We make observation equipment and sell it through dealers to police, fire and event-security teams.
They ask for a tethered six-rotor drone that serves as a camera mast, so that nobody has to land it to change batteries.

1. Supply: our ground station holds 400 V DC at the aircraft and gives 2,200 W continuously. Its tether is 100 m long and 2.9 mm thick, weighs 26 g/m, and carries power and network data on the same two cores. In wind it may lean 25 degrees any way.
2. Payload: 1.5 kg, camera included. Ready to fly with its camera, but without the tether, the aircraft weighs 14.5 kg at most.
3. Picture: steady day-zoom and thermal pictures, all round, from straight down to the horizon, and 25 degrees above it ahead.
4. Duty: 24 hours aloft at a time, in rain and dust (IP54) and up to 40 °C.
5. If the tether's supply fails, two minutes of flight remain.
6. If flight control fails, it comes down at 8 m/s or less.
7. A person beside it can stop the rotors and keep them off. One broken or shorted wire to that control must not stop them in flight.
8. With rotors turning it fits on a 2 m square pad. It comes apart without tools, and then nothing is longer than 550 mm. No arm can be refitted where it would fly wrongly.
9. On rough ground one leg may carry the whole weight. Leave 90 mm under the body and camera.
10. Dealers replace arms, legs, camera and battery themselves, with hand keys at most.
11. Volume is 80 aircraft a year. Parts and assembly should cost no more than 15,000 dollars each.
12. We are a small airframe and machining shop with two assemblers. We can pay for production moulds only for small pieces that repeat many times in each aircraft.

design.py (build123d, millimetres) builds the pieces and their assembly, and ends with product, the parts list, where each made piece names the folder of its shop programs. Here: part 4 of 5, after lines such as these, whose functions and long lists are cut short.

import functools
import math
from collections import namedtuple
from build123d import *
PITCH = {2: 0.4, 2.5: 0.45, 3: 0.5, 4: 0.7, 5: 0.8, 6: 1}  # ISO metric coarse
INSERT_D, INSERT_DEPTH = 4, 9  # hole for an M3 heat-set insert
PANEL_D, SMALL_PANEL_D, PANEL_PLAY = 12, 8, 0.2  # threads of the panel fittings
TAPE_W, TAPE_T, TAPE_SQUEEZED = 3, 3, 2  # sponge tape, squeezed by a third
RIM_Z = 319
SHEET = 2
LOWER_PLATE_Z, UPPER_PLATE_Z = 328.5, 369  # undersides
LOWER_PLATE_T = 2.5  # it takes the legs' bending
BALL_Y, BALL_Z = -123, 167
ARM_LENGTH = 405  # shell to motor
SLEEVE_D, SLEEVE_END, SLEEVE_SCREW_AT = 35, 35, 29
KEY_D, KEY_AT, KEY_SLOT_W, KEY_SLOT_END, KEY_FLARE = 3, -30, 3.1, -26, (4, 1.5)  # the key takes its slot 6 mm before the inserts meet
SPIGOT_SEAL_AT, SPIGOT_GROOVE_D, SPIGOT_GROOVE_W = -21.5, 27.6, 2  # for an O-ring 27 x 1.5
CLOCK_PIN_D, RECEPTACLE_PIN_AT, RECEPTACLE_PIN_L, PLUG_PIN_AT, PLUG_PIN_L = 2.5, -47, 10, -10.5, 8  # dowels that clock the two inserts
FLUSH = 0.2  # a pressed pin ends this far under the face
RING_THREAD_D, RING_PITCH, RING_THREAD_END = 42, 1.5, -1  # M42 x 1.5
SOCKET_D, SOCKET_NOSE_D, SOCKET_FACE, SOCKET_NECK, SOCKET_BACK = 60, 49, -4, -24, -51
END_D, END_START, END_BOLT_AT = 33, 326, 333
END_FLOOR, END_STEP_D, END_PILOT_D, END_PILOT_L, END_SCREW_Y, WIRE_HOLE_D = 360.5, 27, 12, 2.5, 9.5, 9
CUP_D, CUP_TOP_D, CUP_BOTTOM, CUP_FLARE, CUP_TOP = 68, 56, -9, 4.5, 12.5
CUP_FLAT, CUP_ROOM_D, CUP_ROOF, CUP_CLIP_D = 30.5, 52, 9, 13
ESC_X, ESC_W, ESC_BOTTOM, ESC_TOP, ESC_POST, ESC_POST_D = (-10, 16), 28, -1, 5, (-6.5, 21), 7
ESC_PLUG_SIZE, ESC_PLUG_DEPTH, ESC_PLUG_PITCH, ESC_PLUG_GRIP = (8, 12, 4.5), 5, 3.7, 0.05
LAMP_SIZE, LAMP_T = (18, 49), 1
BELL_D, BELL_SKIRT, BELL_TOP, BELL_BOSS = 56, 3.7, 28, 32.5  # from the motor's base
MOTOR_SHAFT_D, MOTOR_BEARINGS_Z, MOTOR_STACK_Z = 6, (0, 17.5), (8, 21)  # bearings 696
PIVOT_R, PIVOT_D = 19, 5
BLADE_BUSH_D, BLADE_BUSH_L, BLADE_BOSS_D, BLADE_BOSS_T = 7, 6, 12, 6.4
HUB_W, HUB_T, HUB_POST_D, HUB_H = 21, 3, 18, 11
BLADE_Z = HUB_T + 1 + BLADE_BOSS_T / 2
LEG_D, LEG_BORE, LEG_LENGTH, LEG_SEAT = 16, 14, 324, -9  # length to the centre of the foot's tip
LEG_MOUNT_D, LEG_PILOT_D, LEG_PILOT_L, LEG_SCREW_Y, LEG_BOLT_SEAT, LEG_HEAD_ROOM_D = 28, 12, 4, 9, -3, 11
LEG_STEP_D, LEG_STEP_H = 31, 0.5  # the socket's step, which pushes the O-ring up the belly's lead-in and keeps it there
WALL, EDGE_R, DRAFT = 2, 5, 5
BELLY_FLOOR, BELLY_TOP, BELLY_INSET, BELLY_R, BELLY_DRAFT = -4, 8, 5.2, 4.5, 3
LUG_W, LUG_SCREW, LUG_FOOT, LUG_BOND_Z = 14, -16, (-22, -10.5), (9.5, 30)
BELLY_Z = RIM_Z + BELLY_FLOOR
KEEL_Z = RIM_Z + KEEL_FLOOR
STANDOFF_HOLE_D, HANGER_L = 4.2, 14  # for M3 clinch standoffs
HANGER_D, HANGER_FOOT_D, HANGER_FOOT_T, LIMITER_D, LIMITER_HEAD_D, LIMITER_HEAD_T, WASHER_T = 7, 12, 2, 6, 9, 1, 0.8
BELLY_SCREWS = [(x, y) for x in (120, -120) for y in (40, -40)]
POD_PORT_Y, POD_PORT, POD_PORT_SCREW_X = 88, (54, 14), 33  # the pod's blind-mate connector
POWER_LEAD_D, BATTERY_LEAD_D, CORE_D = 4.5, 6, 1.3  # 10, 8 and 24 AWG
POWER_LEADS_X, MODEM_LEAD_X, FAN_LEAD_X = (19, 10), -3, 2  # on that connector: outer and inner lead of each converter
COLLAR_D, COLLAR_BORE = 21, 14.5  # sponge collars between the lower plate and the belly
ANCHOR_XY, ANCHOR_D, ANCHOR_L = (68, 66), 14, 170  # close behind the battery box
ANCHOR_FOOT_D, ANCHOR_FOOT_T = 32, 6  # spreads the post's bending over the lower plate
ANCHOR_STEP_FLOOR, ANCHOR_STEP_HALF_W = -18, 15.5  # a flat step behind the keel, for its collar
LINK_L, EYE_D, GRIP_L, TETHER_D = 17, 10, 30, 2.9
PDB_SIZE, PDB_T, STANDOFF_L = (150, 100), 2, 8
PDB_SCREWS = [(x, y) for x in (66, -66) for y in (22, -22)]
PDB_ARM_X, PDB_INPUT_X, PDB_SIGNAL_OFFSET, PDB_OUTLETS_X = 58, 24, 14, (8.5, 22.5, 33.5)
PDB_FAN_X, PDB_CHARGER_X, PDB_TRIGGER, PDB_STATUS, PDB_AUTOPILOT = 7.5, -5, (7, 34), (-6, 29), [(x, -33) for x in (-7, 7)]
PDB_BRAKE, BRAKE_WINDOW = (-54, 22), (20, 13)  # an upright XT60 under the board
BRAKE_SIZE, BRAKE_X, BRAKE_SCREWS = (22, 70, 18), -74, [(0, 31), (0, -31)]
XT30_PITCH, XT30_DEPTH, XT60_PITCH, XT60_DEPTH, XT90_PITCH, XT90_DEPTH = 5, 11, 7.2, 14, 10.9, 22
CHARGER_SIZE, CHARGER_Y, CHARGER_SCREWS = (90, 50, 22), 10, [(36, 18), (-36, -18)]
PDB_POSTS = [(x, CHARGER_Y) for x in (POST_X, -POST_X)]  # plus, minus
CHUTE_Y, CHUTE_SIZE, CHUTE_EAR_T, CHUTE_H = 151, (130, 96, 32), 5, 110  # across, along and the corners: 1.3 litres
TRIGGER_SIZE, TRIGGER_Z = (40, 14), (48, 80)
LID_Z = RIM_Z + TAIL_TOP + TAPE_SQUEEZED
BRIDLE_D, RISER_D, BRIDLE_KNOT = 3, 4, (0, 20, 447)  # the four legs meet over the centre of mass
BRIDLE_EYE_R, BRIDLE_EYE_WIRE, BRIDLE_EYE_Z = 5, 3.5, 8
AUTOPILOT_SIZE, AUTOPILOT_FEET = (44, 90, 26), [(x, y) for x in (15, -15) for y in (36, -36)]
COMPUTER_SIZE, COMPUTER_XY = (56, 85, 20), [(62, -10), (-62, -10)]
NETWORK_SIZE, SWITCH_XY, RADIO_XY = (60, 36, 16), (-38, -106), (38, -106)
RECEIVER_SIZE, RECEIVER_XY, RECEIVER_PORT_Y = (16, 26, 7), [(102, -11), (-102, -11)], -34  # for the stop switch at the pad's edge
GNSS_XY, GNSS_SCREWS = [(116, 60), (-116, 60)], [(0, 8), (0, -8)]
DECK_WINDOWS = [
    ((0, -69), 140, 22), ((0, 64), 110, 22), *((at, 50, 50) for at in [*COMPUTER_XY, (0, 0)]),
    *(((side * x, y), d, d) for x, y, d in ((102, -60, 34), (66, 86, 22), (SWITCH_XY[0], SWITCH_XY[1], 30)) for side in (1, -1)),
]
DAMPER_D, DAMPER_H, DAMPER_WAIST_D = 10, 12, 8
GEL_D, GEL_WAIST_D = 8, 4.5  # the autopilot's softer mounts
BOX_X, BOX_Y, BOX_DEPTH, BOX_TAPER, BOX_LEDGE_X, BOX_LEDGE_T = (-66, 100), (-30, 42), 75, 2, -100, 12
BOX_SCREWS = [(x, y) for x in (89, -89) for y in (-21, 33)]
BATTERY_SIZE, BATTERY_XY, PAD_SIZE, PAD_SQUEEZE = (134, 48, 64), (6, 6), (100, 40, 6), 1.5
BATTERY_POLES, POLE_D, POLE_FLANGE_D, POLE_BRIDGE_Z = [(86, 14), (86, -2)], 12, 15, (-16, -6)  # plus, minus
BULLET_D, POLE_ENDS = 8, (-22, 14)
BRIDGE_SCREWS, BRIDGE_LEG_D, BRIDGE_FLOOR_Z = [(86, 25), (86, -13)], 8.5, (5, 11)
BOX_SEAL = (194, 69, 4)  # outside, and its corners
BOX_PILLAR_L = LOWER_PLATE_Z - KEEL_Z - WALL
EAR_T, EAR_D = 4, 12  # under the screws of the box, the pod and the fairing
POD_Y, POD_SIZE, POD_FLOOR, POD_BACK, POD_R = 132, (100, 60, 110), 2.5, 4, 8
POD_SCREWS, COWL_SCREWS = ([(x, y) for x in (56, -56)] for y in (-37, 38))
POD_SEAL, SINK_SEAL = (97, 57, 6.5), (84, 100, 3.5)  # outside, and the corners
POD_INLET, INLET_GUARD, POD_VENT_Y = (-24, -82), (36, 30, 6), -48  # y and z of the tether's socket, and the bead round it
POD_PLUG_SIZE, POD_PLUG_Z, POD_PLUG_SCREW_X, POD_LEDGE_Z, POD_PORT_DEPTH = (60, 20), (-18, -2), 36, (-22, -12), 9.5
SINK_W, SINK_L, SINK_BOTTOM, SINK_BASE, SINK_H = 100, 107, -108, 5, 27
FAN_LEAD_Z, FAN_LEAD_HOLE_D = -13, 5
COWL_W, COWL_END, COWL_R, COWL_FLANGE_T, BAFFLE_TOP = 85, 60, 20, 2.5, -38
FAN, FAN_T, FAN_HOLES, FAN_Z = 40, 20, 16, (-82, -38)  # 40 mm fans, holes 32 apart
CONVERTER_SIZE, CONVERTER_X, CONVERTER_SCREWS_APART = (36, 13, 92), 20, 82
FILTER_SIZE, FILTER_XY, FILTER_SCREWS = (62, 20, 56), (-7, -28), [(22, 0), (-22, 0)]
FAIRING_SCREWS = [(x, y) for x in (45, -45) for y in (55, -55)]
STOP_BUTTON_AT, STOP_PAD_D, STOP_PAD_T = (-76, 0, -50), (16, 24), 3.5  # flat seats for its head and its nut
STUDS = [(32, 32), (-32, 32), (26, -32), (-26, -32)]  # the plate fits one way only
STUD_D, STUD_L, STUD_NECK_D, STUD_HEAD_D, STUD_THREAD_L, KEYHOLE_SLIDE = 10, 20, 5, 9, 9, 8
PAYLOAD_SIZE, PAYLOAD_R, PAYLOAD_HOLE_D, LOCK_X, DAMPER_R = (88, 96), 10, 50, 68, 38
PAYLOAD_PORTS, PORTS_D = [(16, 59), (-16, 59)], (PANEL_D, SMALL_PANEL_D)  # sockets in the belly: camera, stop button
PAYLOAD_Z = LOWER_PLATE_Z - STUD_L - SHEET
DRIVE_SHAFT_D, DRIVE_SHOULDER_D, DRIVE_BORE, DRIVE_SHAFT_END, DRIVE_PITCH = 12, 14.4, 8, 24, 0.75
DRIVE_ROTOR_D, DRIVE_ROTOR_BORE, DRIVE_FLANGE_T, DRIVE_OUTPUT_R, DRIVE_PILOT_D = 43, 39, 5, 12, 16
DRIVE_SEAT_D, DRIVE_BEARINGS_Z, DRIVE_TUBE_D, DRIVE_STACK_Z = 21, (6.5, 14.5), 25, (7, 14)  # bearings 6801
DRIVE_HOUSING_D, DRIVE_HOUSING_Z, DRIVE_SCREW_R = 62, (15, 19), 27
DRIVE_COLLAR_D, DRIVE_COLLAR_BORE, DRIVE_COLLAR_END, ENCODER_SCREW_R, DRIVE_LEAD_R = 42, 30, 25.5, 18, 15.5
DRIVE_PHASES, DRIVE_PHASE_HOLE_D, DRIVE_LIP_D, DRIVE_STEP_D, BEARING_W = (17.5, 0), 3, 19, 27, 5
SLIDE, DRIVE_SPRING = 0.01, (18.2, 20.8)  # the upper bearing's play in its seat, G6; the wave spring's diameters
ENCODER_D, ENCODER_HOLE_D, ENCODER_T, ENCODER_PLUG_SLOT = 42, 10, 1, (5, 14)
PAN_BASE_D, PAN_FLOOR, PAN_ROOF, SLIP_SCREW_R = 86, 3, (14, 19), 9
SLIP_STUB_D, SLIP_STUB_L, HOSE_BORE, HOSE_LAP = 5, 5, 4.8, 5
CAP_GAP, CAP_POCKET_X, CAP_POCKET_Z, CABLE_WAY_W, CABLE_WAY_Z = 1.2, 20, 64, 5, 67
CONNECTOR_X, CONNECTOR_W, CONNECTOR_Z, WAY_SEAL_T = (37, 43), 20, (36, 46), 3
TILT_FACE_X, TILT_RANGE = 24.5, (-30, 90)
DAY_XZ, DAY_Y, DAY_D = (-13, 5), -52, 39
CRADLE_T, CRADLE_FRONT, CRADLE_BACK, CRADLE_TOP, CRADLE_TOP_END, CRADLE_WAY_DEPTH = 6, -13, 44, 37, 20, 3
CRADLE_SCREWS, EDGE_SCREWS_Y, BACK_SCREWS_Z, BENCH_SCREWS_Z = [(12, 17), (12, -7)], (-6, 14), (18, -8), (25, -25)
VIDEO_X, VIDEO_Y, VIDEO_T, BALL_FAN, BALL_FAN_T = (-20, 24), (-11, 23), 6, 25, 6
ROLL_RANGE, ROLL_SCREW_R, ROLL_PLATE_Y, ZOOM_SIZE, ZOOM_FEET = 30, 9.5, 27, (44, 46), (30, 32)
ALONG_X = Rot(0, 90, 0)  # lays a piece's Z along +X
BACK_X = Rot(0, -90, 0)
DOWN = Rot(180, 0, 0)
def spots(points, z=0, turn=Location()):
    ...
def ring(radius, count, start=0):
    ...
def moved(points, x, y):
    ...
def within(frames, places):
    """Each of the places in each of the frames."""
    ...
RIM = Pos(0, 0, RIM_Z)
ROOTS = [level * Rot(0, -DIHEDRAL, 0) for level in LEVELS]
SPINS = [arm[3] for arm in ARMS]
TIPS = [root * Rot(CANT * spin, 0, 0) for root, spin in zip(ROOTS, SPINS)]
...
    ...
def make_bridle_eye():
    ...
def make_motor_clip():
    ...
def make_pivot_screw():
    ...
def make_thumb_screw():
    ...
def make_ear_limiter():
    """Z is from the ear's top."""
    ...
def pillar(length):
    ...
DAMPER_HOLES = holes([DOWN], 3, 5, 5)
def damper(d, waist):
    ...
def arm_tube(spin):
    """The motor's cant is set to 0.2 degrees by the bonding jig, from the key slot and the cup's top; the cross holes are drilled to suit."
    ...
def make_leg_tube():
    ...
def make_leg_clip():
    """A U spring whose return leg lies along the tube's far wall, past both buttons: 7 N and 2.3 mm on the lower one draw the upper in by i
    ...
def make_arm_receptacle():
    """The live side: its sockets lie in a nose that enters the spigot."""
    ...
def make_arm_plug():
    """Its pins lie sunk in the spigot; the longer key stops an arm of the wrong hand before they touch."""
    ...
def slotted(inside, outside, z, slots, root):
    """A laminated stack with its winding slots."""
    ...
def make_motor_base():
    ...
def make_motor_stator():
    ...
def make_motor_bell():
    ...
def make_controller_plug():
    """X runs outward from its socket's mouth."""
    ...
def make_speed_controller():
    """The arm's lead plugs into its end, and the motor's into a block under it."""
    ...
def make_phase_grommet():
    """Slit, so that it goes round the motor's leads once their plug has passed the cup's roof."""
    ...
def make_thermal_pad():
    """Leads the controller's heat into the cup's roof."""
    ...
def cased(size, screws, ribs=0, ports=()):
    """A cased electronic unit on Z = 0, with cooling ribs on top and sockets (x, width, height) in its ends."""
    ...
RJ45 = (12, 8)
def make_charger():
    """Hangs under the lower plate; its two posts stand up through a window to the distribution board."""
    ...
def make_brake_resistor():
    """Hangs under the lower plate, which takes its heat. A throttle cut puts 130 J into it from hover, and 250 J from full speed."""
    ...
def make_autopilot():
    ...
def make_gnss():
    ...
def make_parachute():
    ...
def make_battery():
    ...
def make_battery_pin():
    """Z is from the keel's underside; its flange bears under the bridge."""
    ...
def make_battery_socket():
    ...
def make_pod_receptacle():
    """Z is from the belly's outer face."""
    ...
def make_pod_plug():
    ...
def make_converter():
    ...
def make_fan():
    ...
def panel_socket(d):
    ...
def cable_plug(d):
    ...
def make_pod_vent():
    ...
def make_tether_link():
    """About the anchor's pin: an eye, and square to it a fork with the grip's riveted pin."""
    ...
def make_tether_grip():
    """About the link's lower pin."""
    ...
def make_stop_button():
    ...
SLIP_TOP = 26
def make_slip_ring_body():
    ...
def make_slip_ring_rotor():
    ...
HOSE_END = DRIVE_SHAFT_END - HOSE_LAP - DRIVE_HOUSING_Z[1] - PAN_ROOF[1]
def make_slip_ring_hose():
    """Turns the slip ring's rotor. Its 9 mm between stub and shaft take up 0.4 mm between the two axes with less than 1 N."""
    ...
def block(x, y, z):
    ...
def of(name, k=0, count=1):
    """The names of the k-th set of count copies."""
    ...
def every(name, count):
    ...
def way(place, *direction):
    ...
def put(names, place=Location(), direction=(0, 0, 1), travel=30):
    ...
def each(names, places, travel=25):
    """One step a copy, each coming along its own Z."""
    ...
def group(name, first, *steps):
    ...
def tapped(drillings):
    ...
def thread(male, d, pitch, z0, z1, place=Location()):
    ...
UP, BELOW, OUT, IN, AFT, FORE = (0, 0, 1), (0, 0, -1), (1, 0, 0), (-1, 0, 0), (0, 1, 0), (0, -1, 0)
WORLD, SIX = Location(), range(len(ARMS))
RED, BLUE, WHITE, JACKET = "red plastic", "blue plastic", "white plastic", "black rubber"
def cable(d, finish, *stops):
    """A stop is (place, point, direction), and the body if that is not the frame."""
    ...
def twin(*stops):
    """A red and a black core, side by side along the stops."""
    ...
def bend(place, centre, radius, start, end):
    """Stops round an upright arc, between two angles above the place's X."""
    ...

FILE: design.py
def power_cables():
    board, edge, runs = PDB * Pos(0, 0, PDB_T), PDB_SIZE[1] / 2, []
    front, filter_back, port_y = -CONVERTER_SIZE[1], FILTER_XY[1] + FILTER_SIZE[1] / 2, POD_PORT_Y - POD_Y
    for pole, finish in ((1, RED), (-1, JACKET)):
        filter_inlet = (FILTER_XY[0] + FILTER_SIZE[0] / 2, POD_INLET[0], POD_INLET[1] + 2 * pole)
        runs += [cable(1.6, finish, (POD * INLET, (-2 * pole, 0, -10), BELOW), (POD, filter_inlet, IN))]
        for side in (1, -1):
            x, pad = side * POWER_LEADS_X[side != pole], side * PDB_INPUT_X + pole * XT90_PITCH / 2
            runs += [
                cable(1.6, finish, (POD, (side * 12, filter_back, 3 * pole - 80), AFT), (POD, (side * 12, front, 3 * pole - 80), AFT)),  # filter to converter
                cable(POWER_LEAD_D, finish, (POD, (x, front, -42), FORE), (POD, (x, port_y, POD_PLUG_Z[0]), UP)),  # converter to the pod's plug
                cable(  # receptacle to board
                    POWER_LEAD_D, finish, (WORLD, (x, POD_PORT_Y, FRAME_TOP), UP), (board, ((x + pad) / 2, POD_PORT_Y - 18, 8), FORE),
                    (board, (pad, edge, 5), FORE), (board, (pad, edge - XT90_DEPTH, 3), FORE),
                ),
            ]
        x, y = BATTERY_POLES[pole < 0]
        brake_y, loop = PDB_BRAKE[1] - pole * XT60_PITCH / 2, (PDB_BRAKE[0] - BRAKE_X) / 2
        runs += [
            cable(  # the chopper's socket to the brake resistor
                3.2, finish, (PDB, (PDB_BRAKE[0], brake_y, 0), BELOW), *bend(WORLD, (BRAKE_X + loop, brake_y, LOWER_PLATE_Z - BRAKE_SIZE[2]), loop, 0, -180),
            ),
            cable(BATTERY_LEAD_D, finish, (WORLD, (BATTERY_XY[0] + BATTERY_SIZE[0] / 2, y, KEEL_Z - 52), (1, 0, 1)), (WORLD, (x, y, KEEL_Z + POLE_ENDS[0]), UP)),  # battery to its contact
            cable(BATTERY_LEAD_D, finish, (WORLD, (x, y, KEEL_Z + POLE_ENDS[1]), UP), (WORLD, (CHARGER_SIZE[0] / 2, y, LOWER_PLATE_Z - 11), IN)),  # on to the charger
        ]
    fan_y, floor = COWL_END - WALL - FAN_T / 2, Pos(*ANCHOR_XY, TETHER_D / 2)
    return [
        *runs,
        cable(  # the charger's CAN and enable lead
            2.5, WHITE, (WORLD, (PDB_CHARGER_X, CHARGER_Y + CHARGER_SIZE[1] / 2, LOWER_PLATE_Z - 7), AFT), (WORLD, (PDB_CHARGER_X, edge + 4, LOWER_PLATE_Z - 7), AFT),
            (WORLD, (PDB_CHARGER_X, edge + 13, FRAME_TOP), UP), (board, (PDB_CHARGER_X, edge + 4, 1.8), FORE), (board, (PDB_CHARGER_X, edge - 1, 1.8), FORE),
        ),
        *twin((WORLD, (FAN_LEAD_X, POD_PORT_Y, FRAME_TOP), UP), (board, (PDB_FAN_X - 2, POD_PORT_Y - 16, 3), FORE), (board, (PDB_FAN_X, edge - 1, 1.5), FORE)),  # 12 V to the receptacle
        *twin(  # from the pod's plug, between the converters and through the sink, to the upper fan
            (POD, (0, port_y + POD_PLUG_SIZE[1] / 2, FAN_LEAD_Z), AFT), (POD, (0, 0, FAN_LEAD_Z), AFT), (POD, (0, SINK_H + 10, FAN_LEAD_Z), AFT),
            (POD, (0, fan_y, FAN_Z[1] + FAN / 2), (0, 0.5, -1)),
        ),
        *twin((POD, (FAN / 2, fan_y, FAN_Z[1] - 12), OUT), (POD, (FAN / 2 + 10, fan_y, sum(FAN_Z) / 2), BELOW), (POD, (FAN / 2, fan_y, FAN_Z[0] + 12), IN)),  # lower fan
        cable(3, BLUE, (POD, (MODEM_LEAD_X, FILTER_XY[1], POD_INSIDE + FILTER_SIZE[2]), UP), (POD, (MODEM_LEAD_X, port_y, POD_PLUG_Z[0]), UP)),  # modem to the pod's plug
        cable(  # the tether's slack loop
            TETHER_D, JACKET, (POD * INLET, (0, 0, 26), UP), (POD * INLET, (40, 0, 52), OUT), (GRIP, (25, 30, 2), (0.1, -0.8, -0.6)), (GRIP, (22, 8, -11), (-0.5, -1, -0.1)), (GRIP, (5.5, 0, -12), IN, "tether grip"),
        ),
        cable(  # the tether: only the first half metre of its 100 m to the ground station
            TETHER_D, JACKET, (GRIP, (0, 0, -GRIP_L), BELOW, "tether grip"), (floor, (7, 0, 30), (0.05, 0, -1)), (floor, (9, 30, 0), AFT), (floor, (12, 220, 0), AFT),
        ),
    ]


def avionics_cables():
    board, deck, (camera_port, stop_port) = PDB * Pos(0, 0, PDB_T), Pos(0, 0, DECK_Z), (port * DOWN for port in PORTS)
    slip_top, button = PAN_BASE * Pos(0, 0, PAN_ROOF[1] + SLIP_TOP), FAIRING * Pos(STOP_BUTTON_AT)
    edge, window, trigger = 1 - PDB_SIZE[1] / 2, DECK_WINDOWS[0][0][1], CHUTE_Y - CHUTE_SIZE[1] / 2 - TRIGGER_SIZE[1]
    computer_end, network_end = COMPUTER_XY[0][1] - COMPUTER_SIZE[1] / 2, SWITCH_XY[1] + NETWORK_SIZE[1] / 2
    pilot_z, pilot_end, network_side = DAMPER_H + 7, AUTOPILOT_SIZE[1] / 2, RADIO_XY[0] - NETWORK_SIZE[0] / 2
    (inner, middle, outer), (gnss_x, gnss_y), rear_window, runs = PDB_OUTLETS_X, GNSS_XY[0], DECK_WINDOWS[1][0][1], []
    for side in (1, -1):
        outward = (side, 0, 0)
        runs += [
            cable(  # 5 V to a computer
                2.5, RED, (board, (side * outer, edge, 1.5), FORE), (deck, (side * 42, window, -6), (side * 0.4, 0, 1)), (deck, (side * 48, computer_end, 9), AFT),
            ),
            cable(  # 12 V to the radio or the switch
                2.5, RED, (board, (side * middle, edge, 1.5), FORE), (deck, (side * middle, window, -8), UP), (deck, (side * middle, network_end, 8), FORE),
            ),
            cable(  # autopilot to a GNSS receiver
                2.5, WHITE, (deck, (side * 16, pilot_end, pilot_z), AFT), (deck, (side * 34, gnss_y + 2, 24), outward), (deck, (side * (gnss_x - 18), gnss_y, 33), outward),
            ),
            cable(2, WHITE, (deck, (side * 22, 20, pilot_z), outward), (deck, (side * 34, 20, 15), outward)),  # autopilot to a computer
            cable(  # 5 V and one enable channel to a stop receiver
                2, WHITE, (board, (side * (PDB_SIZE[0] / 2 - 1), RECEIVER_PORT_Y, 1.3), outward), (deck, (side * 100, -54, 1), UP),
                (deck, (side * RECEIVER_XY[0][0], RECEIVER_XY[0][1] - RECEIVER_SIZE[1] / 2, 3.5), AFT),
            ),
        ]
    return [
        *runs,
        *(  # the autopilot's two 5 V supplies
            cable(2, RED, (board, (x, y, 0), UP), (board, (x, y - 14, 16), FORE), (deck, (2 * x, window + 3, -2), UP), (deck, (2 * x, -pilot_end, pilot_z), AFT))
            for x, y in PDB_AUTOPILOT
        ),
        cable(3, WHITE, (board, (-inner, edge, 1.8), FORE), (deck, (-inner / 2, window - 3, -4), UP), (deck, (0, -pilot_end, pilot_z), AFT)),  # autopilot: six throttles and CAN
        cable(2, WHITE, (deck, (0, pilot_end, pilot_z), AFT), (deck, (0, trigger, 28), AFT)),  # autopilot to the parachute's trigger
        cable(  # the trigger's two contacts on the enable channels
            2, RED, (board, (*PDB_TRIGGER, 0), UP), (board * Pos(PDB_TRIGGER), (0, 14, 18), AFT), (deck, (7, rear_window, -1), UP), (deck, (8, trigger, 16), AFT),
        ),
        cable(  # the autopilot's watch on the enable channels and on the stop plug
            2, WHITE, (board, (*PDB_STATUS, 0), UP), (board * Pos(PDB_STATUS), (0, 16, 18), AFT), (deck, (-8, rear_window - 2, 0), UP), (deck, (-8, pilot_end, pilot_z), FORE),
        ),
        cable(3, BLUE, (deck, (-74, computer_end, 9), FORE), (deck, (-62, network_end, 8), FORE)),  # Ethernet: the two computers and the radio
        cable(3, BLUE, (deck, (74, computer_end, 9), FORE), (deck, (40, window - 4, 26), IN), (deck, (-14, window - 4, 26), IN), (deck, (-32, network_end, 10), FORE)),
        cable(3, BLUE, (deck, (network_side, RADIO_XY[1], 8), IN), (deck, (-network_side, SWITCH_XY[1], 8), IN)),
        cable(  # Ethernet: the tether's modem
            3, BLUE, (WORLD, (MODEM_LEAD_X, POD_PORT_Y, FRAME_TOP), UP), (deck, (-28, 66, -6), (-0.2, -0.5, 1)),
            (deck, (-28, 44, 6), FORE), (deck, (-28, computer_end, 6), FORE), (deck, (-42, network_end, 6), FORE),
        ),
        cable(  # Ethernet to the camera's socket
            3, BLUE, (deck, (-52, network_end, 8), AFT), (deck, (-52, window - 2, -8), BELOW), (camera_port, (-40, -16, 34), OUT), (camera_port, (-2, 0, 10), BELOW),
        ),
        *twin((board, (inner, XT30_DEPTH - PDB_SIZE[1] / 2, 1.5), FORE), (board, (inner, edge, 1.5), FORE), (camera_port, (2, 0, 10), BELOW)),  # 12 V to the camera's socket
        *twin(  # the camera's own lead, from its plug to the slip ring
            (camera_port, (0, 0, -26), BELOW), (camera_port, (1, -13, -39), FORE), (slip_top, (13, 26, -15), (-0.3, -0.5, 1)),
            (slip_top, (7, 14, 2), (-0.3, -0.6, 1)), (slip_top, (4.5, 7.5, 6), (-0.4, -1, 0)), (slip_top, (2, 1.5, 0), BELOW),
        ),
        *twin(  # the enable channels to the stop button's socket
            (board, (1 - PDB_SIZE[0] / 2, PDB_SIGNAL_OFFSET, 1.3), IN), (board, (-88, -8, 14), FORE), (board, (-76, -56, 12), (0.4, -1, 0)),
            (stop_port, (-18, -12, 28), OUT), (stop_port, (0, 0, 10), BELOW),
        ),
        *twin(  # the button's lead, slack enough to lower the fairing and reach its plug
            (stop_port, (0, 0, -26), BELOW), (stop_port, (-14, -3, -64), IN), (button, (28, 40, -4), (-0.5, -1, 0.3)), (button, (22, 12, 0), FORE), (button, (9.5, 0, 0), IN),
        ),
    ]


def camera_cables():
    board, slip = DRIVE_COLLAR_END + ENCODER_T, PAN_BASE * Pos(0, 0, PAN_ROOF[1])
    side, groove, video = TILT_FACE_X + board, CABLE_WAY_Z + 2, CRADLE_TOP + VIDEO_T / 2
    way_x, video_end, fan_end = CRADLE_INSIDE + CRADLE_WAY_DEPTH / 2, VIDEO_Y[1], (sum(EDGE_SCREWS_Y) + BALL_FAN) / 2

    def on(body, *stops):
        return [(BALL, at, to, body) for at, to in stops]

    return [
        *(  # the phases of the pan and the tilt motor
            cable(0.9, BLUE, (drive, (*at, board), BELOW, body), (drive, (*at, DRIVE_STACK_Z[1]), BELOW, body))
            for drive, body in zip(DRIVES, ("frame", "yoke"))
            for at in moved(ring(0.55, 3), *DRIVE_PHASES)
        ),
        *twin(  # slip ring to the pan encoder
            (slip, (-3, 0, SLIP_TOP), UP), (slip, (-10, 0, SLIP_TOP + 7), IN), (slip, (-17, 0, SLIP_TOP), BELOW),
            (slip, (-DRIVE_LEAD_R, 0, 0), BELOW), (PAN, (-DRIVE_LEAD_R, 0, board), BELOW),
        ),
        *twin(  # slip ring down the yoke to its connector
            (slip, (0, 0, -SLIP_STUB_L), BELOW, "yoke"), (slip, (0, 0, HOSE_END), BELOW, "yoke"),
            *on("yoke", ((-1.5, 0, groove + 7), BELOW), ((5.5, 0, groove), OUT), ((32, 0, groove), OUT), ((39, 0, groove - 7), BELOW), ((39, 0, CONNECTOR_Z[1]), BELOW)),
        ),
        *twin(*on("yoke", ((CONNECTOR_X[1], 0, 40), (1, 0, -0.8)), ((49.5, 0, 30), (0.45, 0, -1)), ((side + 2, 0, DRIVE_LEAD_R), BELOW))),  # on to the tilt encoder
        *twin(  # on through the tilt shaft, where it twists, to the video board
            *on("yoke", ((side + 1.3, -3, DRIVE_LEAD_R), (1, 0, -0.6)), ((side + 7, -2, 6.5), BELOW), ((side, 0, -1), IN)),
            *on("ball", ((TILT_FACE_X + 3, 0, -1), IN), ((way_x, 0, 8), UP), ((way_x, 0, CRADLE_TOP), UP)),
        ),
        cable(  # the zoom block's ribbon
            0.4, WHITE, (ROLL, (0, -ZOOM_SIZE[1] / 2, -8), FORE, "day camera"),
            *on("ball", ((DAY_XZ[0], 29, 35), AFT), ((DAY_XZ[0], 29, video), FORE), ((DAY_XZ[0], video_end, video), FORE)),
        ),
        *twin((ROLL, (0, -17.5, 14), FORE, "ball"), *on("ball", ((-8, 39, 33), (0.3, -0.6, 1)), ((-4, video_end, video), FORE))),  # roll motor
        *twin(*on("ball", ((-48, 14, 4), AFT), ((-46, 22, 14), UP), ((-35, 16, 35), (1, -0.3, 0.8)), ((VIDEO_X[0], 12, video), OUT))),  # rangefinder
        *twin(*on("ball", ((-10, 4, -36), AFT), ((-3, 28, -30), (0.6, 0.6, 0.6)), ((10, 37, 0), UP), ((7, 37, 28), UP), ((4, video_end, video), FORE))),  # thermal core
        *twin(*on("ball", ((10, fan_end, -video), AFT), ((13, 34, -26), (0, 0.4, 1)), ((15, 37, 0), UP), ((14, 37, 28), UP), ((12, video_end, video), FORE))),  # fan
    ]


def safety_lines():
    """The parachute's riser and four-legged bridle, the anchor pin's lanyard, and two steel lanyards across the camera's dampers."""
    knot, runs = Vector(BRIDLE_KNOT), []
    for eye in BRIDLE_EYES:
        centre = (eye * Pos(0, 0, BRIDLE_EYE_Z)).position
        along = (knot - centre).normalized()
        runs += [cable(BRIDLE_D, WHITE, (WORLD, centre + along * (BRIDLE_EYE_R + BRIDLE_EYE_WIRE / 2), along), (WORLD, knot, along))]
    mouth = (0, CHUTE_Y - CHUTE_SIZE[1] / 2, FRAME_TOP + CHUTE_H - 5)
    runs += [
        cable(RISER_D, WHITE, (WORLD, mouth, FORE), (WORLD, knot, FORE)),
        cable(0.8, "stainless steel", (ANCHOR_PIN, (11, 0, 4), UP), (ANCHOR_PIN, (24, 0, 18), UP), (ANCHOR_PIN, (ANCHOR_D / 2, 0, 32), IN)),
    ]
    for turn, way_round, edge in ((180, -1, PAYLOAD_SIZE[0] / 2), (270, 1, PAYLOAD_SIZE[1] / 2)):
        screw, plate = PAN_BASE * Rot(0, 0, turn + 45 * way_round), Pos(0, BALL_Y, PAYLOAD_Z) * Rot(0, 0, turn)
        over = [
            (plate, (edge + 3, 10 * way_round, -1), UP), (plate, (edge - 2, 6 * way_round, SHEET + 1.5), (-0.6, -way_round, 0)),
            (plate, (DAMPER_R + 1, 2.6 * way_round, SHEET + 0.7), (-0.6, -way_round, 0)),
        ]
        runs += [cable(1.2, "stainless steel", (screw, (DRIVE_SCREW_R + 2.7, 0, PAN_FLOOR + 1), (1, 0, 0.5)), *over)]
    return runs


def pod_steps(k):
    """Builds motor k and its cup. The bell is pressed into the upper bearing while a tube anvil reaches the inner ring through the empty lower seat.
    The lower bearing follows under a flat sleeve that bears on both rings, with the base held by its rim and the bell's boss on the anvil."""
    cup, tip = CUPS[k], TIPS[k]
    bearings = [[*of("Motor bearing outer", 2 * k + i), *of("Motor bearing inner", 2 * k + i)] for i in (0, 1)]
    return [
        group(
            f"motor {k + 1}", of("Motor base", k), put(of("Motor stator", k), cup), put(bearings[1], cup), put(of("Motor bell", k), cup, travel=40),
            put(bearings[0], cup, BELOW), put(of("Motor shim", k), cup, BELOW), put(of("Motor clip", k), cup, IN, 15),
        ),
        group(
            f"pod {k + 1}", of("Motor cup", k), put(of("Arm end", k), tip, IN), put(of("Arm end screw", k, 2), tip, IN, 60), put(of("Wire sleeve", k), tip, IN, 60),
            put([f"@motor {k + 1}"], cup), put(of("Motor screw", k, 4), cup, BELOW), put(of("Phase grommet", k), cup, BELOW),
        ),
    ]


def controller_steps(k):
    """The arm's lead is drawn through to the open cup, where its crimped contacts snap into the supply plug's shell."""
    cup = CUPS[k]
    plugs = [
        {"put": of(name, k), "path": [way(cup * socket, ESC_PLUG_DEPTH + 1, 0, 0), way(cup, 0, 0, -30)]}
        for name, socket in (("Supply plug", SUPPLY_PLUG), ("Phase plug", PHASE_PLUG))
    ]
    return [
        put(of("Thermal pad", k), cup, BELOW), put(of("Speed controller", k), cup, BELOW), *plugs, put(of("Lamp board", k), cup, BELOW),
        put(of("Controller screw", k, 2), cup, BELOW), put(of("Lamp lens", k), cup, BELOW), put(of("Lens screw", k, 3), cup, BELOW),
    ]


def blades(k):
    return of("Blade CCW" if SPINS[k] > 0 else "Blade CW", k // 2, 2)


def arm_tube_name(k):
    return of("Arm tube CCW" if SPINS[k] > 0 else "Arm tube CW", k // 2)


def arm_steps(k):
    root, tip, hub = ROOTS[k], TIPS[k], HUBS[k]
    return [
        *pod_steps(k),
        *(group(f"bushed blade {2 * k + i + 1}", [name], put(of("Blade bush", 2 * k + i), hub)) for i, name in enumerate(blades(k))),
        group(  # of two blades that match to 0.05 g; it is then balanced to G6.3 by sanding the heavier tip
            f"propeller {k + 1}", of("Propeller hub", k), put(of("Blade washer", k, 2), hub),
            *(put([f"@bushed blade {2 * k + i}"], hub) for i in (1, 2)), put(of("Blade spring washer", k, 2), hub),
            put(of("Hub cap", k), hub), put(of("Pivot screw", k, 2), hub),
        ),
        group(f"tube {k + 1}", arm_tube_name(k), put(of("Tube bush", 2 * k), root, IN, 45), put(of("Tube bush", 2 * k + 1), root, OUT, 45)),
        group(
            f"arm {k + 1}", of("Arm spigot", k), put([*of("Plug pin", k), *of("Ball plunger", k)], root),
            put(of("Spigot seal", k), root, IN), put(of("Lock ring", k), root, OUT, 55),
            put([f"@tube {k + 1}"], root, OUT, 45), *each(of("Sleeve screw", k, 2), within([root], SLEEVE_SCREWS)), put(of("Ring stop", k), root, BELOW),
            put([f"@pod {k + 1}"], root, OUT, 45), *each(of("Cross screw", k, 2), within([tip], END_BOLTS)),
            put(of("Arm plug", k), root, IN, 40), *controller_steps(k),  # the plug goes in last, with its leads crimped on
            put([f"@propeller {k + 1}"], hub), put(of("Hub screw", k, 2), hub),
        ),
        put([f"@arm {k + 1}"], root, OUT, 55),
    ]


def drive_steps(k):
    drive = DRIVES[k]
    bearings = [[*of("Drive bearing outer", 2 * k + i), *of("Drive bearing inner", 2 * k + i)] for i in (0, 1)]
    return [
        group(f"drive shaft {k + 1}", of("Drive shaft", k), put(of("Drive rotor", k), drive)),
        group(
            f"drive {k + 1}", of("Drive housing", k), put(of("Lead sleeve", k), drive), put(of("Drive stator", k), drive, BELOW), put(bearings[0], drive),
            put([*of("Bearing spring", k), *of("Shaft spacer", k)], drive), put(bearings[1], drive),
            put([f"@drive shaft {k + 1}"], drive, BELOW), put(of("Encoder nut", k), drive), put(of("Encoder board", k), drive), put(of("Encoder screw", k, 2), drive),
        ),
    ]


def camera_steps():
    return [
        *drive_steps(0), *drive_steps(1),
        group(
            "day camera", ["Roll stator-1", "Roll rotor-1"], put(["Roll plate-1"], WORLD, FORE), put(every("Roll rotor screw", 4), WORLD, FORE),
            put(["Zoom block-1"], WORLD, FORE), put(every("Zoom screw", 2), WORLD, AFT),
        ),
        group("ball front", ["Ball front-1"], put(["Day window-1", "Thermal window-1", "Rangefinder window-1", "Breather membrane-1"], WORLD, AFT, 70)),
        group("bench", ["Sensor bench-1"], put(["Thermal core-1", "Rangefinder-1"], WORLD, AFT), put(every("Sensor screw", 4), WORLD, AFT)),
        group(
            "cradle", ["Camera cradle-1"], put(["Cradle back-1"], WORLD, AFT), put(every("Cradle back screw", 2), WORLD, AFT),
            put(["Ball fan-1"], WORLD, BELOW), put(every("Ball fan screw", 2), WORLD, BELOW), put(["Video board-1"]), put(every("Video screw", 2)),
        ),
        group(
            "head", ["Yoke arm-1"], put(["Stop peg-1"], WORLD, IN), put(every("Yoke insert", 2)), put(["@drive 2"], WORLD, OUT),
            put(["Yoke connector-1"], WORLD, OUT), put(every("Tilt housing screw", 4), WORLD, IN), put(["@cradle"], WORLD, IN), put(every("Cradle screw", 4), WORLD, IN, 15),
            put(["@day camera"], WORLD, IN, 80), put(every("Roll stator screw", 4), WORLD, AFT), put(["@bench"], WORLD, FORE, 70), put(every("Bench screw", 2), WORLD, FORE),
            put(["Ball rear-1"], WORLD, AFT, 70), put(every("Shell seat screw", 2), WORLD, AFT), put(["@ball front"], WORLD, FORE, 70), put(every("Ball screw", 4), WORLD, AFT, 45),
        ),
        group("pan base", ["Pan base-1"], put(every("Base insert", 4)), put(every("Camera damper", 4))),
        group("slip ring", ["Slip ring body-1", "Slip ring rotor-1"], put(["Slip ring hose-1"], WORLD, BELOW)),
        group(  # the slip ring's lead is laid through shaft and cap before the head goes on, and plugged in under the yoke's cover
            "camera", ["Yoke cap-1"], put(["Cable way seal-1"]), put(["@drive 1"]), put(every("Cap screw", 4), WORLD, BELOW), put(["@pan base"], travel=45),
            put(every("Pan housing screw", 4)), put(["@slip ring"], travel=45), put(every("Slip ring screw", 2)),
            put(["@head"], WORLD, BELOW), put(every("Yoke screw", 2), travel=50), put(["Yoke cover-1"], WORLD, OUT), put(every("Cover screw", 6), WORLD, OUT),
            put(["Payload plate-1"]), put(every("Camera damper screw", 4)),
        ),
        {"put": ["@camera"], "path": [[0, -KEYHOLE_SLIDE, 0], [0, 0, -60]]},
        put(["Thumb screw-1"], WORLD, BELOW),
        *({"put": [name], "path": [[0, 0, -45], [math.copysign(200, x), 0, 0]]} for name, (x, _) in zip(("Payload plug-1", "Stop plug-1"), PAYLOAD_PORTS)),
        group(
            "fairing", ["Nose fairing-1"], put(["Stop button-1"], WORLD, IN), put(["Panel nut-1"], WORLD, OUT, 15),
            *({"put": [name], "path": [[0, 0, -2 * EAR_T], [-x / 2, -y / 2, 0], [0, 0, 30]]} for name, (x, y) in zip(of("Ear limiter", 0, 4), FAIRING_SCREWS)),
        ),
        put(["@fairing"], WORLD, BELOW, 220), put(every("Fairing screw", 4), WORLD, BELOW, 100),
    ]


def body_steps():
    steps = [{"put": ["Lower plate-1"]}, put([*every("Hanger standoff", 12), *every("Parachute standoff", 2)]), put(every("Board standoff", 4), WORLD, BELOW)]
    steps += [put([*every("Hanger spacer", 12), *every("Leg mount", 4)], WORLD, BELOW), put(every("Leg mount screw", 8))]
    for k, root in enumerate(ROOTS):
        fitted = put([*of("Key pin", k), *of("Receptacle pin", k)]), put(of("Arm receptacle", k), root, IN), put(of("Ring seal", k), root, OUT)
        steps += [group(f"socket {k + 1}", of("Arm socket", k), *fitted), put([f"@socket {k + 1}"])]
    steps += [
        put(every("Lower frame screw", 24), WORLD, BELOW),
        put(["Tether anchor-1", *every("Payload stud", 4), *every("Box pillar", 4), "Lock pillar-1", "Charger-1", "Brake resistor-1", "Pod receptacle-1"], WORLD, BELOW),
        group("contacts", ["Contact bridge-1"], put(every("Bridge insert", 2)), put(every("Battery pin", 2), WORLD, BELOW)), put(["@contacts"], WORLD, BELOW),
        put(["Anchor screw-1", *every("Stud nut", 4), *every("Hanger screw", len(UNDERSLUNG_SCREWS))]),
        put(["Distribution board-1"]), put([*every("Board screw", 4), *every("Post screw", 2)]),
        group("autopilot", ["Autopilot-1"], put(every("Autopilot damper", 4), WORLD, BELOW)),
        group(
            "deck", ["Upper plate-1"], put(["@autopilot"]), put([*every("Companion computer", 2), "Ethernet switch-1", "Radio-1", *every("GNSS receiver", 2), *every("Stop receiver", 2)]),
            put(every("Avionics screw", 16), WORLD, BELOW),
        ),
        put(["@deck"]), put([*every("Upper frame screw", 20), *every("Bridle eye", 4)]),
        put(["Parachute-1"], travel=90), put(every("Parachute screw", 2), travel=115),
        put([*every("Collar seal", 5), "Anchor collar-1"], WORLD, BELOW, ANCHOR_L + 5),
        group(
            "belly", ["Belly-1"], put(["Rim seal-1"], WORLD, BELOW, 60),
            put(["Payload socket-1", "Stop socket-1"], WORLD, BELOW), put(["Panel nut-3", "Stop socket nut-1"]),
        ),
        put(["@belly"], WORLD, BELOW, ANCHOR_L + 10), put(every("Belly washer", 4), WORLD, BELOW), put(every("Belly screw", 4), WORLD, BELOW),
    ]
    for k, leg in enumerate(LEGS):  # each O-ring goes in with silicone grease
        steps += [put(of("Leg seal", k), leg, BELOW), put(of("Leg socket", k), leg, BELOW), put(of("Leg socket screw", k), leg, BELOW, 55)]
    lugs = [put([name], place, IN, 12) for name, place in zip((f"@lug {k + 1}" for k in range(8)), LUG_PLACES)]
    return [
        *steps,
        group(
            "battery", ["Battery box-1"], put(["Battery pad-1"], travel=80), put(["Battery-1"], travel=80), put(["Battery pad-2"]),
            put(every("Battery socket", 2)), put(["Box seal-1"]),
        ),
        put(["@battery"], WORLD, BELOW), put(every("Box screw", 4), WORLD, BELOW, 90),
        group("cooler", ["Heat sink-1"], put(["Pod grommet-1"], WORLD, FORE), put(every("Converter", 2), WORLD, FORE), put(every("Converter screw", 4), WORLD, FORE)),
        group("cowl", ["Pod cowl-1"], *(put([name], travel=110) for name in every("Fan", 2)), put(every("Fan screw", 4), WORLD, AFT)),
        group(
            "power pod", ["Power pod-1"], put(every("Pod insert", 6), WORLD, AFT), put(["Tether socket-1"], WORLD, OUT), put(["Panel nut-2"], WORLD, IN, 15),
            put(["Pod vent-1"], WORLD, BELOW), {"put": ["Panel nut-4"], "path": [[0, 0, 12], [0, POD_SIZE[1] + 10, 0]]},
            put(["Tether filter-1"], travel=115), put(every("Pod floor screw", 2), WORLD, BELOW), put(["Pod plug-1"]), put(every("Pod plug screw", 2)),
            put(["Sink seal-1"], WORLD, AFT), put(["@cooler"], WORLD, AFT),
            put(["@cowl"], WORLD, AFT), put(every("Sink screw", 6), WORLD, AFT), put(of("Ear limiter", 1, 4), WORLD, BELOW), put(["Pod seal-1"]),
        ),
        put(["@power pod"], WORLD, BELOW), put(every("Pod screw", 4), WORLD, BELOW),
        *(group(f"lug {k + 1}", of("Shell lug", k), put(of("Lug insert", k), WORLD, BELOW)) for k in range(8)),
        group("shell", ["Shell-1"], *lugs, *each(every("Trim ring", 6), within(ROOTS, [ALONG_X])), put(["Peel strip-1"])),
        put(["@shell"], travel=150), put(every("Shell screw", 8), WORLD, BELOW),
        group("lid", ["Parachute lid-1"], put(["Lid seal-1"], WORLD, BELOW, 35)), put(["@lid"], travel=35),
        put(["Tether link-1", "Tether grip-1"], WORLD, BELOW), put(["Anchor pin-1"], WORLD, OUT, 20), put(["Tether plug-1"], WORLD, OUT, 12),
    ]


def leg_steps(k):
    leg = LEGS[k]
    return [group(f"leg {k + 1}", of("Leg tube", k), put(of("Leg clip", k), leg, travel=70), put(of("Foot", k), leg, BELOW)), put([f"@leg {k + 1}"], leg, BELOW)]


def pairs(first, second, how):
    """Joins each of the first copies to its share of the second."""
    return [[name, second[k * len(second) // len(first)], how] for k, name in enumerate(first)]


def turning(k):
    return [*of("Drive shaft", k), *of("Drive rotor", k), *of("Drive bearing inner", k, 2), *of("Shaft spacer", k), *of("Encoder nut", k)]

def standing(k):
    single = ("Drive housing", "Drive stator", "Lead sleeve", "Bearing spring", "Encoder board")
    return [*(name for piece in single for name in of(piece, k)), *of("Drive bearing outer", k, 2), *of("Encoder screw", k, 2)]


def rotors(turns):
    return {f"rotor {k + 1}": SPINS[k] * 360 * turns for k in SIX}


def copies(piece, places):
    return [place * piece for place in places]


def cup_place(z, turn=WORLD, points=((0, 0),)):
    return within(CUPS, spots(points, z, turn))


def drive_place(z, turn=WORLD, points=((0, 0),)):
    return within(DRIVES, spots(points, z, turn))


def handed(places, spin):
    """Those of the places that lie on the arms of one hand."""
    return [place for k, place in enumerate(places) if SPINS[k * len(SPINS) // len(places)] == spin]


if __name__ == "__main__":
    contacts = [root * ALONG_X * Rot(0, 0, 90 * spin) for root, spin in zip(ROOTS, SPINS)]  # an arm fits only a socket of its own hand
    motor_bearings = within(MOTORS, [Pos(0, 0, z) for z in MOTOR_BEARINGS_Z])
    drive_bearings = within(DRIVES, [Pos(0, 0, z) for z in DRIVE_BEARINGS_Z])
    fairing_ears, pod_ears = within([FAIRING], spots(FAIRING_SCREWS)), within([POD], spots([*POD_SCREWS, *COWL_SCREWS]))
    under_ear, slip_ring = [Pos(0, 0, -EAR_T - LIMITER_HEAD_T) * DOWN], PAN_BASE * Pos(0, 0, PAN_ROOF[1])
    blade_places = within(PIVOTS, [Pos(0, 0, BLADE_Z)])
    anchor = Pos(*ANCHOR_XY, LOWER_PLATE_Z)
    battery_z = KEEL_Z - BOX_DEPTH + WALL + PAD_SIZE[2] - PAD_SQUEEZE
    lug_feet = within(LUG_PLACES, spots([(LUG_SCREW, 0)], BELLY_FLOOR, DOWN))
    stop_button = FAIRING * Pos(STOP_BUTTON_AT) * BACK_X
    panels = [(stop_button, STOP_PAD_T), (POD * INLET, WALL), (PORTS[0], WALL), (POD * POD_VENT, POD_FLOOR)]
    insert, sink_face = tube(3, INSERT_D, -6, 0), POD * SINK_FACE
    damper_threads = [*tapped(DAMPER_HOLES), *thread(True, 3, PITCH[3], DAMPER_H, DAMPER_H + 5)]
    pod_fans, converters, pod_plug = within([POD], FANS), within([POD], CONVERTERS), PORT * Pos(0, 0, POD_LEDGE_Z[1] + 3)
    panel_thread, small_panel_thread = (thread(True, d, DRIVE_PITCH, 0, -10) for d in PORTS_D)
    network = cased(NETWORK_SIZE, NETWORK_SCREWS, ports=[(x, *RJ45) for x in (-18, 0, 18)])

    assembly = Compound(children=[
        Pos(0, 0, LOWER_PLATE_Z) * make_lower_plate(),  # Lower plate-1
        Pos(0, 0, UPPER_PLATE_Z) * make_upper_plate(),  # Upper plate-1
        *copies(tube(3, STANDOFF_HOLE_D, 0, HANGER_L), spots(HANGER_SCREWS, FRAME_TOP, DOWN)),  # Hanger standoff
        *copies(make_hanger_spacer(), spots(HANGER_SCREWS, BELLY_Z)),  # Hanger spacer
        *copies(tube(3, STANDOFF_HOLE_D, 0, STANDOFF_L), spots(PDB_SCREWS, LOWER_PLATE_Z)),  # Board standoff
        *copies(tube(3, STANDOFF_HOLE_D, 0, STANDOFF_L), spots(moved(CHUTE_SCREWS, 0, CHUTE_Y), FRAME_TOP, DOWN)),  # Parachute standoff
        *copies(make_arm_socket(), ROOTS),  # Arm socket
        *copies(dowel(KEY_D, 6), within(ROOTS, [KEY_HOLE.place * Pos(0, 0, -FLUSH - 6)])),  # Key pin
        *copies(dowel(CLOCK_PIN_D, RECEPTACLE_PIN_L), within(ROOTS, [RECEPTACLE_PIN_HOLE.place * Pos(0, 0, -FLUSH - RECEPTACLE_PIN_L)])),  # Receptacle pin
        *copies(tube(RING_THREAD_D + 1, SOCKET_NOSE_D, SOCKET_FACE, SOCKET_FACE + TAPE_T), within(ROOTS, [ALONG_X])),  # Ring seal
        *copies(make_arm_receptacle(), contacts),  # Arm receptacle
        *copies(button_screw(4, 10), spots(FRAME_SCREWS, LOWER_PLATE_Z, DOWN)),  # Lower frame screw
        *copies(button_screw(4, 10), spots([at for at in FRAME_SCREWS if at not in BRIDLE_SCREWS], DECK_Z)),  # Upper frame screw
        *copies(make_bridle_eye(), BRIDLE_EYES),  # Bridle eye
        *copies(make_leg_mount(), LEGS),  # Leg mount
        *copies(button_screw(4, 10), within(within(LEGS, MOUNT_SCREWS), [Pos(0, 0, LOWER_PLATE_T)])),  # Leg mount screw
        anchor * make_tether_anchor(),  # Tether anchor-1
        Pos(*ANCHOR_XY, FRAME_TOP) * button_screw(6, 16),  # Anchor screw-1
        ANCHOR_PIN * make_tether_link(),  # Tether link-1
        GRIP * make_tether_grip(),  # Tether grip-1
        ANCHOR_PIN * ALONG_X * make_anchor_pin(),  # Anchor pin-1
        *copies(make_payload_stud(), spots(moved(STUDS, 0, BALL_Y), LOWER_PLATE_Z)),  # Payload stud
        *copies(nut(4, 7, 3.2, 5), spots(moved(STUDS, 0, BALL_Y), FRAME_TOP)),  # Stud nut
        *copies(pillar(BOX_PILLAR_L), spots(BOX_SCREWS, KEEL_Z + WALL)),  # Box pillar
        Pos(LOCK_X, BALL_Y, LOWER_PLATE_Z - STUD_L) * pillar(STUD_L),  # Lock pillar-1
        Pos(0, CHARGER_Y, LOWER_PLATE_Z) * DOWN * make_charger(),  # Charger-1
        Pos(BRAKE_X, 0, LOWER_PLATE_Z) * DOWN * make_brake_resistor(),  # Brake resistor-1
        Pos(0, 0, KEEL_Z) * make_contact_bridge(),  # Contact bridge-1
        *copies(insert, spots(BRIDGE_SCREWS, LOWER_PLATE_Z)),  # Bridge insert
        PORT * make_pod_receptacle(),  # Pod receptacle-1
        *copies(button_screw(3, 8), spots(UNDERSLUNG_SCREWS, FRAME_TOP)),  # Hanger screw
        PDB * make_distribution_board(),  # Distribution board-1
        *copies(button_screw(3, 8), within([PDB], spots(PDB_SCREWS, PDB_T))),  # Board screw
        *copies(button_screw(5, 8), within([PDB], spots(PDB_POSTS, PDB_T))),  # Post screw
        Pos(0, 0, DECK_Z + DAMPER_H) * make_autopilot(),  # Autopilot-1
        *copies(damper(GEL_D, GEL_WAIST_D), spots(AUTOPILOT_FEET, DECK_Z)),  # Autopilot damper
        *copies(cased(COMPUTER_SIZE, COMPUTER_SCREWS, 9, [(x, *RJ45) for x in (-14, 12)]), spots(COMPUTER_XY, DECK_Z)),  # Companion computer
        Pos(*SWITCH_XY, DECK_Z) * network,  # Ethernet switch-1
        Pos(*RADIO_XY, DECK_Z) * cased(NETWORK_SIZE, NETWORK_SCREWS, 8),  # Radio-1
        *copies(block(*RECEIVER_SIZE[:2], (0, RECEIVER_SIZE[2])), spots(RECEIVER_XY, DECK_Z)),  # Stop receiver
        *copies(make_gnss(), spots(GNSS_XY, DECK_Z)),  # GNSS receiver
        *copies(button_screw(3, 6), spots(AVIONICS_SCREWS, UPPER_PLATE_Z, DOWN)),  # Avionics screw
        Pos(0, CHUTE_Y, FRAME_TOP) * make_parachute(),  # Parachute-1
        *copies(cap_screw(3, 10), spots(moved(CHUTE_SCREWS, 0, CHUTE_Y), FRAME_TOP + CHUTE_EAR_T)),  # Parachute screw
        RIM * make_belly(),  # Belly-1
        RIM * make_rim_seal(),  # Rim seal-1
        PORTS[0] * panel_socket(PANEL_D),  # Payload socket-1
        PORTS[0] * cable_plug(PANEL_D),  # Payload plug-1
        PORTS[1] * panel_socket(SMALL_PANEL_D),  # Stop socket-1
        PORTS[1] * cable_plug(SMALL_PANEL_D),  # Stop plug-1
        PORTS[1] * Pos(0, 0, -WALL) * DOWN * nut(SMALL_PANEL_D, 13, 4),  # Stop socket nut-1
        *copies(make_battery_pin(), spots(BATTERY_POLES, KEEL_Z)),  # Battery pin
        *copies(tube(COLLAR_BORE, COLLAR_D, BELLY_Z + WALL, LOWER_PLATE_Z), spots(moved([*STUDS, (LOCK_X, 0)], 0, BALL_Y))),  # Collar seal
        Pos(*ANCHOR_XY) * tube(COLLAR_BORE, COLLAR_D, RIM_Z + ANCHOR_STEP_FLOOR + WALL, LOWER_PLATE_Z - ANCHOR_FOOT_T),  # Anchor collar-1
        *copies(o_ring(LEG_MOUNT_D, 2), within(LEGS, [Pos(0, 0, LEG_STEP_H + 1)])),  # Leg seal
        *copies(tube(3.2, LIMITER_HEAD_D, 0, WASHER_T), spots(BELLY_SCREWS, BELLY_Z, DOWN)),  # Belly washer
        *copies(button_screw(3, 8), spots(BELLY_SCREWS, BELLY_Z - WASHER_T, DOWN)),  # Belly screw
        RIM * make_shell(),  # Shell-1
        RIM * make_peel_strip(),  # Peel strip-1
        *copies(make_shell_lug(), LUG_PLACES),  # Shell lug
        *copies(insert, within(lug_feet, [Pos(0, 0, -WALL)])),  # Lug insert
        *copies(button_screw(3, 8), lug_feet),  # Shell screw
        *copies(make_trim_ring(), within(ROOTS, [ALONG_X])),  # Trim ring
        Pos(0, CHUTE_Y, LID_Z) * make_parachute_lid(),  # Parachute lid-1
        Pos(0, CHUTE_Y, LID_Z) * make_lid_seal(),  # Lid seal-1
        Pos(0, 0, KEEL_Z) * make_battery_box(),  # Battery box-1
        Pos(0, sum(BOX_Y) / 2, KEEL_Z + TAPE_T - TAPE_SQUEEZED) * tape_run(BOX_SEAL, TAPE_T),  # Box seal-1
        *copies(make_battery_socket(), spots(BATTERY_POLES, KEEL_Z)),  # Battery socket
        Pos(*BATTERY_XY, battery_z) * make_battery(),  # Battery-1
        *copies(make_battery_pad(), [Pos(*BATTERY_XY, KEEL_Z - BOX_DEPTH + WALL), Pos(*BATTERY_XY, KEEL_Z - PAD_SIZE[2])]),  # Battery pad
        *copies(cap_screw(3, 12), spots(BOX_SCREWS, KEEL_Z - EAR_T, DOWN)),  # Box screw
        POD * make_power_pod(),  # Power pod-1
        *copies(insert, within([sink_face], spots(SINK_SCREWS))),  # Pod insert
        POD * Pos(0, -POD_SIZE[1] / 2, TAPE_T - TAPE_SQUEEZED) * tape_run(POD_SEAL, TAPE_T),  # Pod seal-1
        PORT * make_pod_plug(),  # Pod plug-1
        *copies(tapping_screw(9.5), within([pod_plug], spots(POD_PLUG_SCREWS))),  # Pod plug screw
        POD * make_heat_sink(),  # Heat sink-1
        sink_face * Pos(0, 0, TAPE_T - TAPE_SQUEEZED) * tape_run(SINK_SEAL, TAPE_T),  # Sink seal-1
        POD * FAN_LEAD * tube(2 * CORE_D + 0.3, FAN_LEAD_HOLE_D + 0.3, -SINK_BASE, 0),  # Pod grommet-1
        *copies(make_converter(), converters),  # Converter
        *copies(cap_screw(3, 20), within(converters, spots(CONVERTER_SCREWS, CONVERTER_SIZE[1]))),  # Converter screw
        POD * make_pod_cowl(),  # Pod cowl-1
        *copies(cap_screw(3, 14), within([sink_face], spots(SINK_SCREWS, SINK_BASE + COWL_FLANGE_T))),  # Sink screw
        *copies(make_fan(), pod_fans),  # Fan
        *copies(button_screw(3, 8), within(pod_fans, spots(FAN_SCREWS, WALL))),  # Fan screw
        POD * Pos(*FILTER_XY, POD_INSIDE) * cased(FILTER_SIZE, FILTER_SCREWS),  # Tether filter-1
        *copies(button_screw(3, 8), within([POD], spots(moved(FILTER_SCREWS, *FILTER_XY), -POD_SIZE[2], DOWN))),  # Pod floor screw
        *copies(cap_screw(3, 12), within(pod_ears, under_ear)),  # Pod screw
        POD * POD_VENT * make_pod_vent(),  # Pod vent-1
        POD * INLET * panel_socket(PANEL_D),  # Tether socket-1
        POD * INLET * cable_plug(PANEL_D),  # Tether plug-1
        FAIRING * make_nose_fairing(),  # Nose fairing-1
        *copies(make_ear_limiter(), [*fairing_ears, *pod_ears]),  # Ear limiter
        *copies(cap_screw(3, 12), within(fairing_ears, under_ear)),  # Fairing screw
        stop_button * make_stop_button(),  # Stop button-1
        *copies(nut(PANEL_D, 18, 6), [place * Pos(0, 0, -wall) * DOWN for place, wall in panels]),  # Panel nut
        *copies(make_leg_socket(), BUTTONS),  # Leg socket
        *copies(cap_screw(6, 20), within(LEGS, [Pos(0, 0, LEG_BOLT_SEAT) * DOWN])),  # Leg socket screw
        *copies(make_leg_tube(), BUTTONS),  # Leg tube
        *copies(make_leg_clip(), BUTTONS),  # Leg clip
        *copies(make_foot(), within(LEGS, [Pos(0, 0, -LEG_LENGTH)])),  # Foot
        *copies(make_arm_spigot(), ROOTS),  # Arm spigot
        *copies(make_arm_plug(), contacts),  # Arm plug
        *copies(make_lock_ring(), within(ROOTS, [ALONG_X])),  # Lock ring
        *copies(dowel(CLOCK_PIN_D, PLUG_PIN_L), within(ROOTS, [PLUG_PIN_HOLE.place * Pos(0, 0, -FLUSH - PLUG_PIN_L)])),  # Plug pin
        *copies(make_ball_plunger(), within(ROOTS, [PLUNGER_HOLE.place])),  # Ball plunger
        *copies(o_ring(27, 1.5), within(ROOTS, [ALONG_X * Pos(0, 0, SPIGOT_SEAL_AT)])),  # Spigot seal
        *copies(button_screw(3, 8), within(ROOTS, SLEEVE_SCREWS)),  # Sleeve screw
        *copies(cap_screw(4, 8), within(ROOTS, [RING_STOP])),  # Ring stop
        *copies(arm_tube(1), handed(ROOTS, 1)),  # Arm tube CCW
        *copies(arm_tube(-1), handed(ROOTS, -1)),  # Arm tube CW
        *copies(make_arm_end(), TIPS),  # Arm end
        *copies(tube(WIRE_HOLE_D - 1.1, WIRE_HOLE_D - 0.1, END_FLOOR - 1, ARM_LENGTH - CUP_ROOM_D / 2 + 1), within(TIPS, [ALONG_X])),  # Wire sleeve
        *copies(make_tube_bush(), [place for root, tip in zip(ROOTS, TIPS) for place in (root * Pos(SLEEVE_SCREW_AT, 0, 0), tip * Pos(END_BOLT_AT, 0, 0))]),  # Tube bush
        *copies(cap_screw(3, 6), within(TIPS, END_BOLTS)),  # Cross screw
        *copies(cap_screw(3, 20), within(TIPS, END_SCREWS)),  # Arm end screw
        *copies(make_motor_cup(), CUPS),  # Motor cup
        *copies(make_speed_controller(), CUPS),  # Speed controller
        *copies(make_thermal_pad(), CUPS),  # Thermal pad
        *copies(make_controller_plug(), within(CUPS, [SUPPLY_PLUG])),  # Supply plug
        *copies(make_controller_plug(), within(CUPS, [PHASE_PLUG])),  # Phase plug
        *copies(make_phase_grommet(), CUPS),  # Phase grommet
        *copies(make_lamp_board(), within(CUPS, [LAMP])),  # Lamp board
        *copies(cap_screw(2.5, 14), cup_place(ESC_BOTTOM - LAMP_T, DOWN, ESC_POSTS)),  # Controller screw
        *copies(make_lamp_lens(), cup_place(CUP_BOTTOM - SHEET)),  # Lamp lens
        *copies(button_screw(2.5, 6), cup_place(CUP_BOTTOM - SHEET, DOWN, LENS_SCREWS)),  # Lens screw
        *copies(cap_screw(3, 8), cup_place(CUP_ROOF, DOWN, MOTOR_SCREWS)),  # Motor screw
        *copies(make_motor_base(), MOTORS),  # Motor base
        *copies(make_motor_stator(), MOTORS),  # Motor stator
        *copies(tube(9.3, 15, 0, 5), motor_bearings),  # Motor bearing outer
        *copies(tube(MOTOR_SHAFT_D, 8.9, 0, 5), motor_bearings),  # Motor bearing inner
        *copies(make_motor_bell(), within(HUBS, [Pos(0, 0, -BELL_BOSS)])),  # Motor bell
        *copies(tube(6.1, 8.6, -0.5, 0), MOTORS),  # Motor shim
        *copies(make_motor_clip(), within(MOTORS, [Pos(0, 0, -1.2)])),  # Motor clip
        *copies(make_propeller_hub(), HUBS),  # Propeller hub
        *copies(make_hub_cap(), within(HUBS, [Pos(0, 0, HUB_H)])),  # Hub cap
        *copies(button_screw(3, 18), within(HUBS, spots(HUB_SCREWS, HUB_H + SHEET))),  # Hub screw
        *copies(make_pivot_screw(), within(PIVOTS, [Pos(0, 0, HUB_H + SHEET)])),  # Pivot screw
        *copies(tube(5.3, 10, 0, 1), within(PIVOTS, [Pos(0, 0, HUB_T)])),  # Blade washer
        *copies(tube(5.3, 10, BLADE_Z + BLADE_BOSS_T / 2, HUB_H), PIVOTS),  # Blade spring washer
        *copies(make_blade_ccw(), handed(blade_places, 1)),  # Blade CCW
        *copies(make_blade_cw(), handed(blade_places, -1)),  # Blade CW
        *copies(tube(PIVOT_D + 0.03, BLADE_BUSH_D, -BLADE_BUSH_L / 2, BLADE_BUSH_L / 2), blade_places),  # Blade bush

        Pos(0, BALL_Y, PAYLOAD_Z) * make_payload_plate(),  # Payload plate-1
        Pos(LOCK_X, BALL_Y, PAYLOAD_Z) * DOWN * make_thumb_screw(),  # Thumb screw-1
        *copies(damper(DAMPER_D, DAMPER_WAIST_D), spots(moved(ring(DAMPER_R, 4), 0, BALL_Y), PAYLOAD_Z, DOWN)),  # Camera damper
        *copies(button_screw(3, 6), spots(moved(ring(DAMPER_R, 4), 0, BALL_Y), PAYLOAD_Z + SHEET)),  # Camera damper screw
        PAN_BASE * make_pan_base(),  # Pan base-1
        *copies(insert, within([PAN_BASE], spots(ring(DAMPER_R, 4), PAN_POST_H))),  # Base insert
        *copies(cap_screw(3, 6), within([PAN_BASE], spots(HOUSING_SCREWS, PAN_FLOOR))),  # Pan housing screw
        slip_ring * make_slip_ring_body(),  # Slip ring body-1
        slip_ring * make_slip_ring_rotor(),  # Slip ring rotor-1
        slip_ring * make_slip_ring_hose(),  # Slip ring hose-1
        *copies(tapping_screw(6.5), within([PAN_BASE], spots(ring(SLIP_SCREW_R, 2, 90), PAN_ROOF[1] + 2))),  # Slip ring screw
        *copies(make_drive_housing(), DRIVES),  # Drive housing
        *copies(tube(DRIVE_PHASE_HOLE_D - 0.7, DRIVE_PHASE_HOLE_D - 0.1, DRIVE_HOUSING_Z[0], DRIVE_COLLAR_END), drive_place(0, WORLD, [DRIVE_PHASES])),  # Lead sleeve
        *copies(slotted(DRIVE_TUBE_D, DRIVE_ROTOR_BORE - 1, DRIVE_STACK_Z, 12, 17), DRIVES),  # Drive stator
        *copies(tube(DRIVE_ROTOR_BORE, DRIVE_ROTOR_D, 2, DRIVE_STACK_Z[1]), DRIVES),  # Drive rotor
        *copies(make_drive_shaft(), DRIVES),  # Drive shaft
        *copies(tube(15.3, DRIVE_SEAT_D, 0, 5), drive_bearings),  # Drive bearing outer
        *copies(tube(DRIVE_SHAFT_D, 14.9, 0, 5), drive_bearings),  # Drive bearing inner
        *copies(tube(*DRIVE_SPRING, 0, SPACER_L), drive_place(SPACER_Z)),  # Bearing spring
